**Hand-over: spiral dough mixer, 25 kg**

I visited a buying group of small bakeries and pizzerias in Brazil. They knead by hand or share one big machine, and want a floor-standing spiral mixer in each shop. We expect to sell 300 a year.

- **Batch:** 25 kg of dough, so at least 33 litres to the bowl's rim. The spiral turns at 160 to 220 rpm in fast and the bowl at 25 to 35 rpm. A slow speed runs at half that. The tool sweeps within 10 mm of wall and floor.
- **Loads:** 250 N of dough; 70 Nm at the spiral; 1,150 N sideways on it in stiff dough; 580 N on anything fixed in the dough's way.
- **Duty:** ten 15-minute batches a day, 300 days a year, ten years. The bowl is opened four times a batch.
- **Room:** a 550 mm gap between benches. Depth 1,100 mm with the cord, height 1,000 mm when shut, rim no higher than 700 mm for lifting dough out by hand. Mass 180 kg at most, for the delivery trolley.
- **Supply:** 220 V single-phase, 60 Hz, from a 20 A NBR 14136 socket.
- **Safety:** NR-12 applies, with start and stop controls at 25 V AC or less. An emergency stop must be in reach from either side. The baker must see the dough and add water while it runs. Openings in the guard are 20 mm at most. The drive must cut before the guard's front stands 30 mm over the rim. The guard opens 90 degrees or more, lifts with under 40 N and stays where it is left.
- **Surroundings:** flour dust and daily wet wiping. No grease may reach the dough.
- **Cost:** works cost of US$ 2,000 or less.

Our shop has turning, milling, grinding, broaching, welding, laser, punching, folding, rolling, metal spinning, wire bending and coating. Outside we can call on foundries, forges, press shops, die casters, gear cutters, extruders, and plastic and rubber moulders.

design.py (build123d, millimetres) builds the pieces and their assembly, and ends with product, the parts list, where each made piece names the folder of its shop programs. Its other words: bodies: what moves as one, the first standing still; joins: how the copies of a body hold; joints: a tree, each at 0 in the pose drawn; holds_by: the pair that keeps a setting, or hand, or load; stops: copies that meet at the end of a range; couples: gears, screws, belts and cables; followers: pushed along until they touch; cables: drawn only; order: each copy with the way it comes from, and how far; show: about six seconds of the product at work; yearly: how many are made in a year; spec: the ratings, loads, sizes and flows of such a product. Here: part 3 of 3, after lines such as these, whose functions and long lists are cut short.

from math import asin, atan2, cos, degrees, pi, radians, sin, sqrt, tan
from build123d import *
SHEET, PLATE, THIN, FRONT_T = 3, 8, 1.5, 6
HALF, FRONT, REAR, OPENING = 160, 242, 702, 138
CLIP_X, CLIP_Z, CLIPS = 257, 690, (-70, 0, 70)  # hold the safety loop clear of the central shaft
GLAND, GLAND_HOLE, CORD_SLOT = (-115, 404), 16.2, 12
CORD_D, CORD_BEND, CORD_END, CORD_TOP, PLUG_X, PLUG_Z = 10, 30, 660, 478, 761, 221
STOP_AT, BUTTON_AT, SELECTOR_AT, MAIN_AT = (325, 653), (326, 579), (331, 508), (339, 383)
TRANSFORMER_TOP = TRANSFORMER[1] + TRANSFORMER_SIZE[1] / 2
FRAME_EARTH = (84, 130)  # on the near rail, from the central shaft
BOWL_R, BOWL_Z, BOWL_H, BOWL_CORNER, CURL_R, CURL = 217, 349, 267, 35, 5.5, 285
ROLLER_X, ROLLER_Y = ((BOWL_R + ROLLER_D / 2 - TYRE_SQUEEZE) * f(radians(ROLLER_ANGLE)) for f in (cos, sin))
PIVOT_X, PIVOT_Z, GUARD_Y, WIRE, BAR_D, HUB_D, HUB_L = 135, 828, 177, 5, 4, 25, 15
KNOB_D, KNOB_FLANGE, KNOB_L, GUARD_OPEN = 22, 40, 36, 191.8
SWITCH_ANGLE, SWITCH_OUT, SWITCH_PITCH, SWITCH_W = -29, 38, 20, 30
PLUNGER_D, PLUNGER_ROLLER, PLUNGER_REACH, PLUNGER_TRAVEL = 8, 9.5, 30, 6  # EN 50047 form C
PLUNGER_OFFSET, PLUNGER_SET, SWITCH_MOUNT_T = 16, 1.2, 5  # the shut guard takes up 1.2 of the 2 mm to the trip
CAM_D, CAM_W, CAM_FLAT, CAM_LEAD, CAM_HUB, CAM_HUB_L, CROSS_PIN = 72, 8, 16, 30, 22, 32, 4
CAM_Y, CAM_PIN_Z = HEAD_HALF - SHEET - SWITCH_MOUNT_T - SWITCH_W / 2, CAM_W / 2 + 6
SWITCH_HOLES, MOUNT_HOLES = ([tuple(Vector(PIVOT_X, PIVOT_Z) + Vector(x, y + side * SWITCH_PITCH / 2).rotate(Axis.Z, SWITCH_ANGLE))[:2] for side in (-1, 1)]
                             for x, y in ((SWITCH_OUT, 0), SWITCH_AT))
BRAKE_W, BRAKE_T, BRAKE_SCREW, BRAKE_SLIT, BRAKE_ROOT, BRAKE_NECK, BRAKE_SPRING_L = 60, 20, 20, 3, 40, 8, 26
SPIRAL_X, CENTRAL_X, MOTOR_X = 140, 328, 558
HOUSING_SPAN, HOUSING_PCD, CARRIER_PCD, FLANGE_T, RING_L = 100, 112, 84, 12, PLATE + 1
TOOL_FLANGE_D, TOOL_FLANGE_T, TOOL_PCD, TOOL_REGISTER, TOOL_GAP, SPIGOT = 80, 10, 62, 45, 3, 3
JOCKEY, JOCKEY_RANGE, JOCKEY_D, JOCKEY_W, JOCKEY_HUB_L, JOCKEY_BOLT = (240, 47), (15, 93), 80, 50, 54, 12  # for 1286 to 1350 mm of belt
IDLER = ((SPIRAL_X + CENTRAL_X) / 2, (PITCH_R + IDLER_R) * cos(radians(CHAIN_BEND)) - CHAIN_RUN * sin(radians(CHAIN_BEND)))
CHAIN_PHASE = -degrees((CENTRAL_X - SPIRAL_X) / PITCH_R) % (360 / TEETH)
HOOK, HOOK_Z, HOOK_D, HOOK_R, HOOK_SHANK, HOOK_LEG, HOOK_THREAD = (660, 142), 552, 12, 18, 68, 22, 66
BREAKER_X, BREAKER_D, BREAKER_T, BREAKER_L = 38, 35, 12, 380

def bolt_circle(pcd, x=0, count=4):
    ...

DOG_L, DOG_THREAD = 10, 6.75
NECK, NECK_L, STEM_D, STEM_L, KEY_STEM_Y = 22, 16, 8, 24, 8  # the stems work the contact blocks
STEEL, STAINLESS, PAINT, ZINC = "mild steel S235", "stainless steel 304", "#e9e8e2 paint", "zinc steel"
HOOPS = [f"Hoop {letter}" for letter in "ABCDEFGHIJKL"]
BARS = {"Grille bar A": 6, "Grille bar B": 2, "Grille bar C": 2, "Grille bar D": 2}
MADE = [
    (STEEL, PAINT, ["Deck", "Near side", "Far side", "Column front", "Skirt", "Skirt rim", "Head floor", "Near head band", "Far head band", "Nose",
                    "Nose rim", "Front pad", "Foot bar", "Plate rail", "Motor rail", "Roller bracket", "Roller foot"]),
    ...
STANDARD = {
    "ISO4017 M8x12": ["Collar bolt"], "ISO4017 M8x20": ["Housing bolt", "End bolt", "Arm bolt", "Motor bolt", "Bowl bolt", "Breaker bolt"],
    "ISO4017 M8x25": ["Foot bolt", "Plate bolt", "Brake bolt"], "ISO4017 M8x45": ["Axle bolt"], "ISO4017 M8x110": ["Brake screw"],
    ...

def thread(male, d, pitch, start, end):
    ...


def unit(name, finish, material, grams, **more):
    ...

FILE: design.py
def copies(name, first, last=None):
    return [f"{name}-{i}" for i in (range(first, last + 1) if last else range(1, first + 1))]


def one(*names):
    return [f"{name}-1" for name in names]


NECK_OUT, NECK_IN = (thread(male, NECK, 1, [0, 0, 0], [0, 0, -NECK_L]) for male in (True, False))
MOTOR = "induction motor 220 V three-phase 2.2 kW, 4-pole, 1730 rpm at 60 Hz, NEMA 56H, 5/8 in shaft, with PTC thermistor"
BEARING, IDLER_BEARING = "deep groove ball bearing 6207-2RS, 35x72x17", "deep groove ball bearing 62205-2RS, 25x52x18"
JOCKEY_ROLLER = "flat tension roller 80 x 50 on sealed ball bearings, 12 bore"
ALIGNING, GUIDE_ROLLER = "self-aligning ball bearing 2205-2RS, 25x52x18", "guide roller 40 x 20, rubber tyre on stainless ball bearings, 8 bore"

E_STOP, LIMIT = "emergency stop button 22 mm, 40 mm mushroom, latching", "roller plunger limit switch EN 50047 C, 2 NC slow break, trips at 2 mm, 24 V 3 A"
SELECTOR, ISOLATOR = "rotary cam switch operator 1-0-2, 22 mm", "main switch operator 0-1, lockable, 22 mm"
START = "triple push button start-reset-stop 22 mm, spring return"
BLACK, GREY = "black plastic", "grey plastic"
UNITS = {
    "Motor": unit(MOTOR, "#3d5a80 paint", "steel", 21600),
    "Motor shaft": unit(MOTOR, "steel", "steel", 170),
    "Inverter": unit("frequency inverter 2.2 kW with heat sink and fan, 220 V single-phase in, three-phase out, presets 17.5 and 35 Hz", GREY, "PC-ABS V0", 1400),
    "Motor belt": unit("cogged wedge belt XPZ, 1012 long", "black rubber", "rubber", 55),
    "Bowl belt": unit("cogged wedge belt XPZ, 1312 long", "black rubber", "rubber", 72),
    "Bowl pulley": unit("V-belt pulley SPZ 315, 3 grooves, hub 45, bored 25 with keyway", "grey paint", "cast iron", 4400),
    "Jockey roller": unit(JOCKEY_ROLLER, ZINC, "steel", 520),
    "Jockey hub": unit(JOCKEY_ROLLER, "steel", "steel", 150),
    "Bearing inner": unit(BEARING, "steel", "steel", 100),
    "Bearing outer": unit(BEARING, "steel", "steel", 190),
    "Idler inner": unit(IDLER_BEARING, "steel", "steel", 50),
    "Idler outer": unit(IDLER_BEARING, "steel", "steel", 100),
    "Aligning inner": unit(ALIGNING, "steel", "steel", 50),
    "Aligning outer": unit(ALIGNING, "steel", "steel", 110),
    "Roller": unit(GUIDE_ROLLER, "grey rubber", "rubber NBR", 45),
    "Roller hub": unit(GUIDE_ROLLER, "stainless steel", STAINLESS, 18),
    "Lock washer": unit("wedge lock washer DIN 25201 M8", ZINC, "steel", 1.5),
    "Bowl washer": unit("wedge lock washer DIN 25201 M8, stainless", "stainless steel", "stainless steel 316", 1.5),
    "Circlip": unit("internal circlip DIN 472 72x2.5", "blackened steel", "spring steel", 18, flexible=True),
    "Locating ring": unit("support ring DIN 988 42x52x2.5", "steel", "spring steel", 14),
    "Hub screw": unit("dog point set screw ISO 4028 M6x10", "stainless steel", STAINLESS, 1.3, **thread(True, 6, 1, [0, 0, 0], [0, 0, -DOG_THREAD])),
    "Cam pin": unit("spring pin ISO 8752 4x22", "blackened steel", "spring steel", 1.3),
    "Set collar pin": unit("spring pin ISO 8752 8x40", "blackened steel", "spring steel", 9),
    "Weld stud": unit("weld stud ISO 13918 PT M4x10", "steel", "steel", 1, **thread(True, 4, 0.7, [0, 0, 1.5], [0, 0, 10])),
    "Weld nut": unit("square weld nut DIN 928 M6", "steel", "steel", 3, **thread(False, 6, 1, [0, 0, 0], [0, 0, 5])),
    "Chain": unit("roller chain 08B-1, 54 links", "blackened steel", "steel", 480),
    "Sprocket key": unit("parallel key DIN 6885 A 8x7x32", "steel", "steel", 13),
    "Pulley key": unit("parallel key DIN 6885 A 8x7x50", "steel", "steel", 21),
    "Motor key": unit("square key 3/16 x 1 3/8 in", "steel", "steel", 6),
    "Set collar": unit("set collar DIN 705 B 25, for a cross pin", "blackened steel", "steel", 90),
    "Shaft seal": unit("radial shaft seal DIN 3760 42x62x8 NBR", "black rubber", "rubber NBR", 20),
    "Bowl seal": unit("radial shaft seal DIN 3760 42x62x8 NBR", "black rubber", "rubber NBR", 20),
    "Foot washer": unit("wide washer ISO 7093 M8", ZINC, "steel", 6),
    "Brake washer": unit("wide washer ISO 7093 M8", ZINC, "steel", 6),
    "Brake spring": unit(f"die spring ISO 10243 heavy, 20 x 10, free length 32, 168 N/mm, fitted at {BRAKE_SPRING_L}", "red paint", "spring steel", 30),
    "Earth washer": unit("toothed lock washer DIN 6798 A M5", ZINC, "steel", 0.3),
    "Guard bush": unit("flanged plain bush 10x12x5", BLACK, "acetal (POM)", 1),
    "Cover screw": unit("serrated hexagon flange bolt DIN 6921 M6x12", ZINC, "steel", 6, **thread(True, 6, 1, [0, 0, 0], [0, 0, -12])),
    "Edging": unit("S-profile edging, cut to length", "black rubber", "rubber EPDM", 90),
    "Bumper": unit("push-in rubber bumper 16x9", "black rubber", "rubber", 2),
    "Gland nut": unit("gland lock nut M16x1.5", GREY, "PA6", 2, **thread(False, 16, 1.5, [0, 0, 0], [0, 0, 5])),
    "Power cord": unit("mains cord 3 x 2.5 mm2 with moulded plug NBR 14136 2P+E 250 V 20 A", "black rubber", "PVC", 110),
    "Grommet": unit("rubber grommet for a 14 mm hole", "black rubber", "rubber", 1.5),
    "Deck plug": unit("blind rubber grommet for a 24 mm hole", "black rubber", "rubber", 6),
    "Cable clip": unit("self-adhesive cable clip 13 mm", "white plastic", "PA6", 2),
    "Contactor": unit("contactor 3-pole 12 A, coil 24 V AC, with auxiliary contacts 1 NO 1 NC", GREY, "PA6", 320),
    "Fuse block": unit("fuse block 2-pole, finger-safe, with 10 x 38 fuses 16 A gG 500 V", GREY, "PA6", 110),
    "Safety relay": unit("safety relay, two channels, with reset and feedback loop, 24 V", "yellow plastic", "PA6", 180),
    "Transformer": unit("control transformer 220/24 V 75 VA with thermal fuse and 3.15 A slow secondary fuse", "dark grey paint", "steel", 1350),
    "Thermistor relay": unit("PTC motor protection relay 220 V", BLACK, "PA6", 70),
    "Bonding terminal": unit("equipotential bonding terminal", "brass", "brass", 25),
    "Guard switch": unit(LIMIT, BLACK, "PA6", 60),
    "Switch plunger": unit(LIMIT, "stainless steel", STAINLESS, 6),
    "Emergency stop": unit(E_STOP, GREY, "PA6", 20, **NECK_OUT),
    "Stop button": unit(E_STOP, "#c0281e plastic", "PA6", 20),
    "Stop contacts": unit("switch contact block 2 NC, 24 V 3 A", BLACK, "PA6", 35, **NECK_IN),
    "Start button": unit(START, "#b9bec2 plastic", "PA6", 20, **NECK_OUT),
    "Push key": unit(START, BLACK, "PA6", 2),
    "Reset key": unit(START, "#b9bec2 plastic", "PA6", 2),
    "Start contacts": unit("switch contact block 2 NO 1 NC, 24 V 3 A", BLACK, "PA6", 45, **NECK_IN),
    "Speed selector": unit(SELECTOR, "#c9ccce plastic", "PA6", 25, **NECK_OUT),
    "Selector knob": unit(SELECTOR, BLACK, "PA6", 15),
    "Selector contacts": unit("cam switch 1-0-2, 250 V 16 A", BLACK, "PA6", 190, **NECK_IN),
    "Main switch": unit(ISOLATOR, "yellow plastic", "PA6", 25, **NECK_OUT),
    "Main knob": unit(ISOLATOR, "#c0281e plastic", "PA6", 30),
    "Main contacts": unit("isolator switch 2-pole 400 V 25 A", GREY, "PA6", 150, **NECK_IN),
}
pieces = {name: {"folder": name.lower().replace(" ", "_"), "material": material, "finish": finish} for material, finish, names in MADE for name in names}
pieces |= {name: {"bought": size} for size, names in STANDARD.items() for name in names} | UNITS
pieces["Tension hook"] |= thread(True, HOOK_D, 1.75, [0, -HOOK_SHANK - HOOK_R, 0], [0, HOOK_THREAD - HOOK_SHANK - HOOK_R, 0])
# Over the dough and under the bowl: stainless, set with food-grade thread locker
for name in ("Housing bolt", "Brake bolt", "Collar bolt", "Bowl bolt", "Breaker bolt", "Spiral bolt", "Hub screw"):
    pieces[name] |= {"material": STAINLESS, "finish": "stainless steel"}

RIBS, FRAMES = ["Middle rib-1", *copies("Side rib", 2)], copies("Grille frame", 2)
SIDE_BARS = [[copy for name, count in BARS.items() for copy in copies(name, count)[side::2]] for side in (0, 1)]


def joined(how, piece, *others):
    return [[piece, other, how] for other in others]


def put(names, way=None, travel=60, **more):
    step = {"put": names if isinstance(names, list) else [names], **more}
    return step | {"from": way, "travel": travel} if way else step


def group(name, *steps):
    return {"group": name, "steps": list(steps)}


def turning(name, x, y=0):
    return {"name": name, "type": "hinge", "on": "frame", "moves": name, "at": [x, y, 0], "axis": [0, 0, 1]}


def control(name, kind, place, side, travel, *pair):
    return {"name": name, "type": kind, "on": "frame", "moves": name, "at": [place[0], side * HALF, place[1]], "axis": [0, -side, 0], "range": travel,
            **({"holds_by": list(pair)} if pair else {})}


X, Y, Z, FORE, NEAR, BELOW = [1, 0, 0], [0, 1, 0], [0, 0, 1], [-1, 0, 0], [0, -1, 0], [0, 0, -1]
END_FITTINGS = ("End washer", "Lock washer", "End bolt")
OUT = {1: NEAR, 2: Y}
IN = {1: Y, 2: NEAR}
KEY_SIDE = [cos(radians(CHAIN_PHASE)), sin(radians(CHAIN_PHASE)), 0]
KEY_WAY_IN = [[20 * c for c in KEY_SIDE], [0, 0, 120]]
PLUNGER_X, PLUNGER_Z = ((a + b) / 2 for a, b in zip(*MOUNT_HOLES))
ALONG_SWITCH, PIN_SIDE = ([cos(radians(a)), 0, sin(radians(a))] for a in (SWITCH_ANGLE, SWITCH_ANGLE - CAM_LEAD + 180))


def bearing(i, kind="Bearing"):
    return [f"{kind} inner-{i}", f"{kind} outer-{i}"]


def close_spindle(i, last, way):
    """The shaft is pressed through its first bearing against a tube in the open housing; then these follow."""
    return [put([f"Outer spacer-{i}", f"Inner spacer-{i}"], way, 160), put(bearing(last), way, 80), put(f"Circlip-{i}", way, 65)]


ORDER = [
    group("near side", put("Near side-1"), put(copies("Weld nut", 3), FORE), put(copies("Weld nut", 8, 9) + copies("Weld stud", 2), Y)),
    group("far side", put("Far side-1"), put(copies("Weld nut", 4, 6), FORE)), group("near band", put("Near head band-1"), put("Weld nut-7", FORE)),
    put("Deck-1"), put("@near side", NEAR), put("@far side", Y), put("Column front-1", Z, 440), put("Skirt-1", BELOW, 300), put("Skirt rim-1", Z),
    put(copies("Front pad", 2) + ["Foot bar-1"], BELOW), put(copies("Plate rail", 2), BELOW, 280), put("Motor rail-1", Z, 270),
    put("Head floor-1", Z), put("@near band", NEAR, 340), put("Far head band-1", Y), put("Nose-1", FORE, 160), put("Nose rim-1", Z),
    put("Earth screw-2", BELOW, 30), *[put(copy, Z, 20) for copy in ("Earth washer-2", *copies("Earth nut", 3, 4))],
    put(copies("Foot", 4), BELOW), put(copies("Foot washer", 4), BELOW), put(copies("Foot bolt", 4), BELOW), put(copies("Cable clip", 3), X),

    group("bowl shaft", put("Bowl shaft-1"), put("Bowl flange-1", Z, 20)),
    group("bowl spindle", put("Bowl housing-1"), put(bearing(3), BELOW, 120), put("Bowl seal-1", Z, 20), put("@bowl shaft", Z, 210), *close_spindle(2, 4, BELOW)),
    put("@bowl spindle", Z, 210), put(copies("Housing bolt", 5, 8), BELOW, 320),
    put("Pulley key-1", path=[[8, 0, 0], [0, 0, -220]]), put("Bowl pulley-1", path=[[0, 0, -65], [60, 0, 0], [0, 0, -160]]),
    *[put(f"{name}-2", BELOW, 180) for name in END_FITTINGS],
    group("spiral spindle", put("Spindle housing-1"), put(bearing(2), Z, 120), put("Shaft seal-1", BELOW, 20), put("Spiral shaft-1", BELOW, 160), *close_spindle(1, 1, Z)),
    put("@spiral spindle", path=[[0, 0, -50], [-450, 0, 0]]),
    *[put(f"Housing bolt-{i + 1}", path=[[0, 0, -30], [0, y, 0], [-450, 0, 0]]) for i, (_, y) in enumerate(bolt_circle(HOUSING_PCD))],
    group("upper bearing", put("Bearing carrier-1"), put("Locating ring-1", Z, 30), put(bearing(1, "Aligning"), Z, 30)),
    put("@upper bearing", BELOW, 750), put(copies("Housing bolt", 9, 12), BELOW),
    group("central shaft", put("Central shaft-1"), put("Set collar-1", Z, 170), put("Set collar pin-1", KEY_SIDE, 45), put("Distance ring-2", Z, 150)),
    put("@central shaft", BELOW, 850),
    group("bearing plate", put("Bearing plate-1"), put("Jockey lug-1", BELOW)),
    group("lower bearing", put("Bearing carrier-2"), put(bearing(2, "Aligning"), Z, 30), put("@bearing plate", Z), put(copies("Housing bolt", 13, 16), BELOW)),
    put("@lower bearing", BELOW, 270), put(copies("Plate washer", 4), BELOW), put(copies("Plate bolt", 4), BELOW), put(copies("Plate nut", 4), Z, 20),
    *[put(copy, BELOW, 230) for copy in ("Small pulley-1", "Lock washer-4", "End bolt-4")], put("Shaft set screw-1", KEY_SIDE, 20),
    group("jack", put("Jockey block-1"), put("Jack screw-1", NEAR, 20), put("Jam nut-1", NEAR, 120)), put("@jack", path=[[0, 76, 0], [0, 0, -230]]),
    put("Jack washer-1", NEAR, 70), put("Jack nut-1", NEAR, 70),
    put(one("Jockey roller", "Jockey hub"), BELOW, 210), put("Jockey bolt-1", BELOW, 260), put("Jockey washer-1", Z, 25), put("Jockey nut-1", Z, 25),
    put(copies("Bowl belt", 3), in_place="wound"),  # over the rims with the jockey drawn back, then tensioned by its jack screw

    *[step for i in (1, 2) for step in (
        group(f"roller {i}", put(f"Roller bracket-{i}"), put(f"Roller foot-{i}", X),
              put([f"Roller-{i}", f"Roller hub-{i}"], IN[i]),
              put(f"Axle bolt-{i + 1}", Z), put(f"Axle nut-{i}", BELOW, 20)),
        put(f"@roller {i}", OUT[i], 100))],
    put(copies("Roller washer", 4), FORE, 20), put(copies("Roller bolt", 4), FORE, 20),
    group("collar", put("Collar-1"), put(copies("Collar tab", 2), Z)), put("@collar", path=[[0, 0, -140], [-500, 0, 0]]),
    *[put(f"Collar bolt-{i}", path=[[0, 0, -50], [0, 100 * OUT[i][1], 0]]) for i in (1, 2)],
    group("bowl", put("Bowl-1"), put("Bowl disc-1", BELOW)), put("@bowl", path=[[0, 0, 4], [-500, 0, 0]]),
    # Up through the pulley's windows and the deck's service holes
    *[put(copies(name, 4), BELOW, 350) for name in ("Bowl washer", "Bowl bolt", "Deck plug")],
    group("spiral", put("Spiral hub-1"), put("Spiral-1", BELOW)), put("@spiral", path=[[0, 0, -3.2], [-260, 0, 0], [0, 0, 550]]),
    *[put(f"Spiral bolt-{i + 1}", path=[[0, 0, -25], [0, 3 * y, 0], [-200, 0, 0], [0, 0, 300]]) for i, (_, y) in enumerate(bolt_circle(TOOL_PCD))],
    group("breaker", put("Breaker plate-1"), put("Breaker bar-1", BELOW, 20)), put("@breaker", path=[[0, 0, -1], [-190, 0, 0], [0, 0, 550]]),
    put(copies("Breaker bolt", 4), BELOW, 25),

    group("hook", put("Tension hook-1"), put("Hook nut-1", NEAR)), put("@hook", path=[[0, 0, 25], [0, -30, 0], [100, 0, 0]]),
    group("motor", put("Motor bracket-1"), put(one("Motor", "Motor shaft"), NEAR),
          put(copies("Motor washer", 4), Y), put(copies("Motor bolt", 4), Y), put(copies("Motor nut", 4), NEAR, 12)),
    put("@motor", path=[[0, -40, 0], [0, 0, -135], [320, 0, 0]]), put("Pivot washer-1", X, 170), put("Pivot rod-1", Z, 360),
    put("Hook nut-2", path=[[0, -40, 0], [100, 0, 0]]),
    put("Inverter-1", path=[[0, 25, 0], [200, 0, 0]]), *[put(copies(name, 2), path=[[0, 40, 0], [200, 0, 0]]) for name in ("Inverter washer", "Inverter nut")],
    *[step for i in (1, 2) for step in (*[put(f"{name}-{i}", OUT[i]) for name in ("Guard stop", "Stop washer", "Stop screw")], put(f"Stop nut-{i}", IN[i], 12))],
    put(copies("Grommet", 2), Z, 140),
    put("Distance ring-1", Z, 140), put("Sprocket key-1", path=[[8, 0, 0], [0, 0, 120]]), put("Sprocket key-2", path=KEY_WAY_IN), put(copies("Sprocket", 2), Z, 120),
    *[put(f"{name}-1", Z, 120) for name in END_FITTINGS],
    group("tensioner", put("Tensioner arm-1"), put("Idler post-1", Z), put(bearing(1, "Idler"), Z), put("End washer-4", Z), put("Axle bolt-1", Z)),
    put("@tensioner", path=[[0, 0, 5], [25, 0, 0], [0, 0, 130]]), put(copies("Arm washer", 2), Z, 120), put(copies("Arm bolt", 2), Z, 140), put("Chain-1", in_place="wound"),
    *[step for i in (1, 2) for step in (
        group(f"switch {i}", put(f"Switch mount-{i}"), put([f"Guard switch-{i}", f"Switch plunger-{i}"], IN[i]),
              put(copies("Switch washer", 2 * i + 3, 2 * i + 4), IN[i]), put(copies("Mount screw", 2 * i - 1, 2 * i), IN[i])),
        put(f"@switch {i}", path=[[0, 15 * IN[i][1], 0], [0, 0, 110]]),
        *[put(copies(name, 2 * i - 1, 2 * i), path=[[-30, 0, 0], [0, 20 * IN[i][1], 0], [0, 0, 100]]) for name in ("Switch washer", "Switch nut")],
        put(copies("Switch screw", 2 * i - 1, 2 * i), OUT[i]))],

    group("guard", put("Hoop L-1"), put(FRAMES, X), *[put(f"{name}-1", FORE, 250) for name in HOOPS[-2::-1]],
          put(RIBS, BELOW, 130), put(SIDE_BARS[0], NEAR), put(SIDE_BARS[1], Y), put(copies("Guard hub", 2), Z)),
    group("brake", put("Guard brake-1"), put("Cam-1", NEAR), put("Brake washer-1", X), put("Brake screw-1", X, 120),
          *[put(copy, FORE) for copy in ("Brake washer-2", "Brake spring-1", "Brake washer-3", "Brake nut-1")]),
    put("@brake", path=[[0, 25, 0], [0, 0, 130]]), put("Brake bolt-1", path=[[0, 0, -40], [-400, 0, 0]]), put("Cam-2", path=[[0, -25, 0], [0, 0, 80]]),
    *[put(f"Guard bush-{i}", OUT[i]) for i in (1, 2)], put("@guard", FORE, 500),
    put("Guard shaft-1", NEAR, 380), put(copies("Hub screw", 2), Z, 20), put(copies("Cam pin", 2), PIN_SIDE, 60),
    put("Pulley key-2", path=KEY_WAY_IN), put("Motor key-1", path=[[20, 0, 0], [0, 0, 100]]), put(one("Large pulley", "Motor pulley"), Z, 100),
    *[put(f"{name}-3", Z) for name in END_FITTINGS], put("Shaft set screw-2", X, 20),
    put(copies("Motor belt", 3), in_place="wound"),  # over the rims with the motor swung in, then tensioned by the hook

    put(["Emergency stop-2", "Stop button-2"], Y), put("Stop contacts-2", path=[[0, -25, 0], [60, 0, 0], [0, -330, 0]]),

    group("panel", put("Panel-1"), put("Chassis-1", Y),
          put("Thermistor relay-1", FORE, 150), put(copies("Panel screw", 2), NEAR), put(copies("Panel nut", 2), Y, 12),
          put("Bonding terminal-1", NEAR), put("Earth screw-1", NEAR), *[put(copy, Y, 20) for copy in ("Earth washer-1", *copies("Earth nut", 2))],
          put(one("Emergency stop", "Stop button"), NEAR), put([*one("Start button", "Reset key"), *copies("Push key", 2)], NEAR), put(one("Speed selector", "Selector knob"), NEAR),
          put(one("Main switch", "Main knob"), NEAR), put(one("Stop contacts", "Start contacts", "Main contacts", "Selector contacts"), Y, 28),
          put([*one("Transformer", "Safety relay", "Fuse block"), *copies("Contactor", 2)], Y, 130),
          put(copies("Panel screw", 3, 12), X), put(copies("Panel nut", 3, 12), FORE, 12)),
    put("@panel", NEAR, 150), put(copies("Cover screw", 8, 9), NEAR),
    group("rear cover", put("Rear cover-1"), put("Gland-1", X), put("Gland nut-1", FORE), put("Power cord-1", X, 90)),
    put("@rear cover", X), put(copies("Cover screw", 6), X),
    put("Edging-1", X, 750), put("Top cover-1", X, 750), put("Cover screw-7", X), put("Bumper-1", Z),
]


def wires(count, d, colour, spread, *points):
    """Wires side by side through the same points, each a step of spread beyond the last."""
    path = [Vector(point) for point in points]
    ways = [(path[min(i + 1, len(path) - 1)] - path[max(i - 1, 0)]).normalized() for i in range(len(path))]
    return [{"d": d, "finish": f"{colour} plastic", "through": [["frame", list(point + Vector(spread) * (k - (count - 1) / 2)), list(way)] for point, way in zip(path, ways)]}
            for k in range(count)]


POWER, CONTROL = 3, 2
WIRING = [
    # Cord, main switch, fuses, inverter; its three phases through both contactors to the motor
    *wires(2, POWER, "brown", (0, 3, 0), (CORD_END, *GLAND), (600, -115, 390), (470, -115, 328), (380, -115, 326), (345, -115, 335), (340, -115, 351)),
    *wires(2, POWER, "brown", (0, 10, 0), (345, -115, 415), (352, -112, 440), (364, -105, 470), (365, -105, 532), (378, -105, 545), (390, -105, 533)),
    *wires(2, POWER, "brown", (0, 6, 0), (390, -105, 457), (392, -116, 435), (400, -117, 360), (425, -100, 332), (515, -92, 325), (535, -92, 300)),
    *wires(3, POWER, "black", (4, 0, 0), (535, -20, 300), (520, -16, 322), (435, -12, 345), (415, -12, 400), (412, -12, 540), (410, -25, 557), (408, -44, 557), (408, -50, 565)),
    *wires(3, POWER, "black", (10, 0, 0), (390, -110, 645), (390, -105, 658), (390, -65, 658), (390, -60, 645)),
    *wires(3, POWER, "black", (4, 0, 0), (388, -100, 565), (388, -94, 557), (388, -35, 557), (392, -8, 562), (430, 0, 562), (457, 0, 560)),
    # The selector picks the inverter's preset; its common runs through a contactor's auxiliary contact
    *wires(2, CONTROL, "grey", (0, 3, 0), (331, -75, 492), (333, -66, 480), (345, -66, 440), (360, -66, 350), (400, -66, 328), (555, -62, 325), (575, -62, 300)),
    *wires(1, CONTROL, "grey", X, (345, -75, 525), (348, -68, 540), (352, -68, 570), (358, -68, 578)),
    *wires(1, CONTROL, "grey", X, (358, -74, 578), (354, -73, 565), (360, -70, 520), (366, -58, 350), (402, -58, 328), (555, -54, 325), (575, -54, 300)),
    # Earth: cord to the panel's stud, and from there to the motor, the inverter and the cabinet's own stud
    *wires(1, POWER, "green", X, (CORD_END, GLAND[0], GLAND[1] - 3), (600, -128, 380), (470, -135, 320), (400, -138, 325), (389, -138, 345), (389, -146, 360)),
    *wires(1, POWER, "green", X, (389, -146, 360), (380, -130, 345), (390, -60, 332), (440, -25, 332), (462, -20, 375), (466, -20, 470), (466, -20, 503)),
    *wires(1, POWER, "green", X, (389, -146, 360), (392, -136, 335), (408, -130, 290), (CENTRAL_X + FRAME_EARTH[0], -FRAME_EARTH[1], 253)),
    *wires(1, POWER, "green", X, (389, -146, 360), (398, -141, 338), (440, -141, 316), (515, -135, 318), (530, -135, 300)),
    # Fuses to transformer and thermistor relay; 24 V through that relay to the safety relay
    *wires(2, CONTROL, "red", (4, 0, 0), (400, -94, 457), (399, -92, 447), (396, -84, 439), (395, -80, TRANSFORMER_TOP)),
    *wires(2, CONTROL, "red", (4, 0, 0), (402, -118, 457), (402, -124, 446), (403, -140, 436), (404, -142, 421)),
    *wires(1, CONTROL, "yellow", X, (410, -70, TRANSFORMER_TOP), (410, -76, 440), (410, -132, 440), (410, -138, 421)),
    *wires(1, CONTROL, "yellow", X, (418, -138, 421), (418, -132, 444), (418, -70, 440), (418, -48, 440), (418, -45, 450)),
    *wires(1, CONTROL, "blue", X, (400, -48, TRANSFORMER_TOP), (400, -46, 440), (400, -45, 450)),
    *wires(2, CONTROL, "white", (0, 3, 0), (424, -140, 355), (426, -135, 338), (450, -90, 345), (466, -32, 450), (466, -30, 503)),
    # Safety loop: relay, both emergency stops, both guard switches, relay
    *wires(2, CONTROL, "orange", (4, 0, 0), (350, -45, 550), (338, -48, 565), (325, -80, 630), (325, -100, 644), (325, -115, 645)),
    *wires(2, CONTROL, "orange", (0, 0, 2.5), (325, -115, 660), (318, -100, 664), (275, -95, 682), *[(CLIP_X + 2, y, CLIP_Z) for y in CLIPS], (275, 95, 682),
           (318, 98, 664), (325, 112, 660)),
    *wires(2, CONTROL, "orange", (0, 3, 0), (318, 135, 671), (312, 135, 690), (285, 135, 722), (285, 135, 750), (278, 142, 770), (258, 150, 782), (246, 150, 790)),
    *wires(2, CONTROL, "orange", (0, 0, 2.5), (241, 138, 782), (256, 136, 773), (280, 133, 762), (287, 135, 745), (284, 130, 720), (262, 100, 696),
           *[(CLIP_X - 2, y, CLIP_Z) for y in CLIPS[::-1]], (262, -100, 696), (284, -130, 720), (287, -135, 745), (280, -133, 762), (256, -136, 773), (241, -138, 782)),
    *wires(2, CONTROL, "orange", (0, 3, 0), (246, -150, 790), (258, -150, 782), (278, -142, 770), (285, -135, 750), (285, -135, 722), (285, -90, 640), (330, -50, 562),
           (358, -42, 558), (362, -42, 550)),
    # Reset loop: relay, reset key, the break contact of each contactor, relay
    *wires(1, CONTROL, "pink", X, (342, -54, 550), (338, -62, 560), (328, -95, 576), (326, -115, 579)),
    *wires(1, CONTROL, "pink", X, (341, -120, 590), (350, -120, 592), (358, -120, 594)),
    *wires(1, CONTROL, "pink", X, (358, -100, 620), (348, -95, 620), (348, -75, 620), (358, -70, 620)),
    *wires(1, CONTROL, "pink", X, (358, -48, 594), (348, -46, 588), (344, -40, 565), (344, -38, 550)),
    # Start and stop, both coils, and their return
    *wires(2, CONTROL, "violet", (4, 0, 0), (374, -50, 550), (366, -54, 558), (335, -90, 562), (330, -115, 568)),
    *wires(2, CONTROL, "violet", (0, 0, 4), (341, -125, 570), (355, -125, 572), (368, -125, 574)),
    *wires(2, CONTROL, "blue", (6, 0, 0), (418, -95, 645), (418, -92, 654), (418, -78, 654), (418, -75, 645)),
    *wires(1, CONTROL, "blue", X, (415, -72, 565), (412, -66, 530), (402, -64, 450), (400, -58, TRANSFORMER_TOP)),
]

product = {
    "name": "Spiral dough mixer, 25 kg",
    "yearly": 300,
    "pieces": pieces,
    "bodies": {
        "frame": ["Deck-1"],
        "motor": [*one("Motor shaft", "Motor key", "Motor pulley"), "Shaft set screw-2"],
        "central shaft": [*one("Central shaft", "Set collar", "Set collar pin", "Small pulley", "Shaft set screw"), *copies("Distance ring", 2),
                          *copies("Aligning inner", 2), "Sprocket key-2", "Sprocket-2", "Pulley key-2", "Large pulley-1", "Lock washer-4", "End bolt-4",
                          *[f"{name}-3" for name in END_FITTINGS]],
        "spiral": [*one("Spiral shaft", "Spiral", "Spiral hub", "Inner spacer", "Sprocket key", "Sprocket", *END_FITTINGS),
                   *copies("Bearing inner", 2), *copies("Spiral bolt", 4)],
        "bowl": [*one("Bowl shaft", "Bowl flange", "Bowl", "Bowl disc", "Pulley key", "Bowl pulley"), "Inner spacer-2",
                 *[f"{name}-2" for name in END_FITTINGS], *copies("Bearing inner", 3, 4), *copies("Bowl washer", 4), *copies("Bowl bolt", 4)],
        "idler": ["Idler outer-1"], "jockey": ["Jockey roller-1"],
        "near roller": ["Roller-1"], "far roller": ["Roller-2"],
        "guard": ["Guard shaft-1", *FRAMES, *one(*HOOPS), *RIBS, *SIDE_BARS[0], *SIDE_BARS[1],
                  *[copy for name in ("Guard hub", "Hub screw", "Cam", "Cam pin") for copy in copies(name, 2)]],
        "near switch": ["Switch plunger-1"], "far switch": ["Switch plunger-2"],
        "near stop": ["Stop button-1"], "far stop": ["Stop button-2"], "start": ["Push key-1"], "stop": ["Push key-2"], "reset": ["Reset key-1"],
        "selector": ["Selector knob-1"], "main switch": ["Main knob-1"],
    },
    "joins": [
        # MIG: the cabinet, the roller brackets, the panel and the jockey's lug
        *joined("weld", "Deck-1", *one("Near side", "Far side", "Column front", "Skirt", "Skirt rim")),
        *joined("weld", "Near side-1", *one("Column front", "Skirt", "Head floor", "Foot bar", "Plate rail")),
        *joined("weld", "Far side-1", *one("Column front", "Skirt", "Head floor", "Foot bar", "Motor rail"), "Plate rail-2"),
        *joined("weld", "Skirt-1", "Skirt rim-1", *copies("Front pad", 2)),
        *joined("weld", "Head floor-1", *one("Column front", "Near head band", "Far head band", "Nose")),
        *joined("weld", "Nose-1", *one("Near head band", "Far head band", "Nose rim")), ["Near head band-1", "Far head band-1", "weld"],
        *[[f"Roller bracket-{i}", f"Roller foot-{i}", "weld"] for i in (1, 2)], ["Chassis-1", "Panel-1", "weld"], ["Jockey lug-1", "Bearing plate-1", "weld"],
        # Projection and stud welds
        *joined("weld", "Near side-1", *copies("Weld stud", 2)),
        *[[nut, wall, "weld"] for nut, wall in zip(copies("Weld nut", 9), one(*["Near side"] * 3, *["Far side"] * 3, "Near head band", *["Near side"] * 2))],
        # TIG: the tools, the bowl's preheated shaft and the guard
        ["Bowl-1", "Bowl disc-1", "weld"], ["Spiral-1", "Spiral hub-1", "weld"], ["Breaker bar-1", "Breaker plate-1", "weld"],
        ["Bowl shaft-1", "Bowl flange-1", "weld"], *joined("weld", "Collar-1", *copies("Collar tab", 2)),
        *[join for i, frame in enumerate(FRAMES) for join in joined("weld", frame, f"Guard hub-{i + 1}", *SIDE_BARS[i], *one(*HOOPS))],
        *[join for rib in RIBS for join in joined("weld", rib, *one(*HOOPS))],
        *[[f"Bearing inner-{i}", shaft, "press"] for i, shaft in enumerate(one(*["Spiral shaft"] * 2, *["Bowl shaft"] * 2), 1)],
        *joined("press", "Central shaft-1", *copies("Aligning inner", 2), "Set collar pin-1"), ["Set collar pin-1", "Set collar-1", "press"],
        ["Spiral-1", "Spiral hub-1", "press"], *[join for i in (1, 2) for join in joined("press", f"Cam pin-{i}", f"Cam-{i}", "Guard shaft-1")],
        # The outer rings are a push fit, shut in between a lip and a circlip or plate
        *joined("press", "Spindle housing-1", *copies("Bearing outer", 2)), *joined("press", "Bowl housing-1", *copies("Bearing outer", 3, 4)),
        ["Aligning outer-1", "Bearing carrier-1", "press"],
        ["Shaft seal-1", "Spindle housing-1", "press"], ["Bowl seal-1", "Bowl housing-1", "press"],
        ["Guard bush-1", "Near head band-1", "press"], ["Guard bush-2", "Far head band-1", "press"],
        ["Gland-1", "Power cord-1", "press"],  # the gland's cap squeezes a rubber ring round the cord
        ["Bumper-1", "Top cover-1", "snap"], ["Pivot rod-1", "Head floor-1", "rests"], *joined("glue", "Column front-1", *copies("Cable clip", 3)),
    ],
    # Motor bracket, jockey block, tensioner arm and roller feet are set once and bolted, and stand with the frame
    "joints": [
        turning("motor", MOTOR_X), turning("central shaft", CENTRAL_X), turning("spiral", SPIRAL_X), turning("bowl", 0), turning("idler", *IDLER),
        turning("jockey", *JOCKEY), turning("near roller", ROLLER_X, -ROLLER_Y), turning("far roller", ROLLER_X, ROLLER_Y),
        {"name": "guard", "type": "hinge", "on": "frame", "moves": "guard", "at": [PIVOT_X, 0, PIVOT_Z], "axis": Y, "range": [0, GUARD_OPEN],
         "holds_by": ["Guard brake-1", "Cam-1"]},
        *[{"name": name, "type": "slide", "on": "frame", "moves": name, "at": [PLUNGER_X, side * CAM_Y, PLUNGER_Z], "axis": ALONG_SWITCH,
           "range": [-PLUNGER_SET, PLUNGER_TRAVEL - PLUNGER_SET]} for name, side in (("near switch", -1), ("far switch", 1))],
        control("near stop", "slide", STOP_AT, -1, [0, 5.5], "Emergency stop-1", "Stop button-1"),
        control("far stop", "slide", STOP_AT, 1, [0, 5.5], "Emergency stop-2", "Stop button-2"),
        *[control(name, "slide", BUTTON_AT, -1, [0, 3.5]) for name in ("start", "reset", "stop")],
        control("selector", "hinge", SELECTOR_AT, -1, [-60, 60], "Speed selector-1", "Selector knob-1"),
        control("main switch", "hinge", MAIN_AT, -1, [0, 90], "Main switch-1", "Main knob-1"),
    ],
    "stops": [{"joint": "guard", "at": 0, "between": ["Grille frame-1", "Guard stop-1"]}, {"joint": "guard", "at": GUARD_OPEN, "between": ["Hoop B-1", "Bumper-1"]}],
    "couples": [
        {"follows": "central shaft", "drive": "motor", "between": ["Large pulley-1", "Motor pulley-1"], "belt": "Motor belt-2"},
        {"follows": "spiral", "drive": "central shaft", "between": ["Sprocket-1", "Sprocket-2"], "belt": "Chain-1"},
        {"follows": "bowl", "drive": "central shaft", "between": ["Bowl pulley-1", "Small pulley-1"], "belt": "Bowl belt-2"},
        {"follows": "idler", "drive": "central shaft", "between": ["Idler outer-1", "Sprocket-2"], "belt": "Chain-1", "crossed": True},
        {"follows": "jockey", "drive": "central shaft", "between": ["Jockey roller-1", "Small pulley-1"], "belt": "Bowl belt-2", "crossed": True},
        {"follows": "near roller", "drive": "bowl", "between": ["Roller-1", "Bowl-1"], "friction": True},
        {"follows": "far roller", "drive": "bowl", "between": ["Roller-2", "Bowl-1"], "friction": True},
    ],
    # The plungers' own springs hold them on the cams
    "followers": [{"joint": name, "between": [f"Switch plunger-{i}", f"Cam-{i}"], "toward": -1} for i, name in ((1, "near switch"), (2, "far switch"))],
    "cables": WIRING,
    "order": ORDER,
    "spec": {"volts": 220, "watts": 1700, "grams": 131000,
             "loads": [{"on": "Bowl-1", "newtons": 250, "way": BELOW, "at": [0, 0, BOWL_Z + THIN]}, {"joint": "spiral", "newton_metres": 70},
                       {"on": "Spiral-1", "newtons": 1150, "way": Y, "at": [86, 1, 430]},
                       {"on": "Breaker bar-1", "newtons": 580, "way": NEAR, "at": [BREAKER_X, BREAKER_D / 2, 430]}]},
    "show": [{"move": {"guard": 110}, "seconds": 1}, {"move": {"guard": 0}, "seconds": 1}, {"move": {"main switch": 90, "selector": 60}, "seconds": 0.5},
             *[{"move": {key: depth}, "seconds": 0.15} for key in ("reset", "start") for depth in (3.5, 0)],
             {"move": {"motor": 8640}, "seconds": 4, "steady": True}],
}
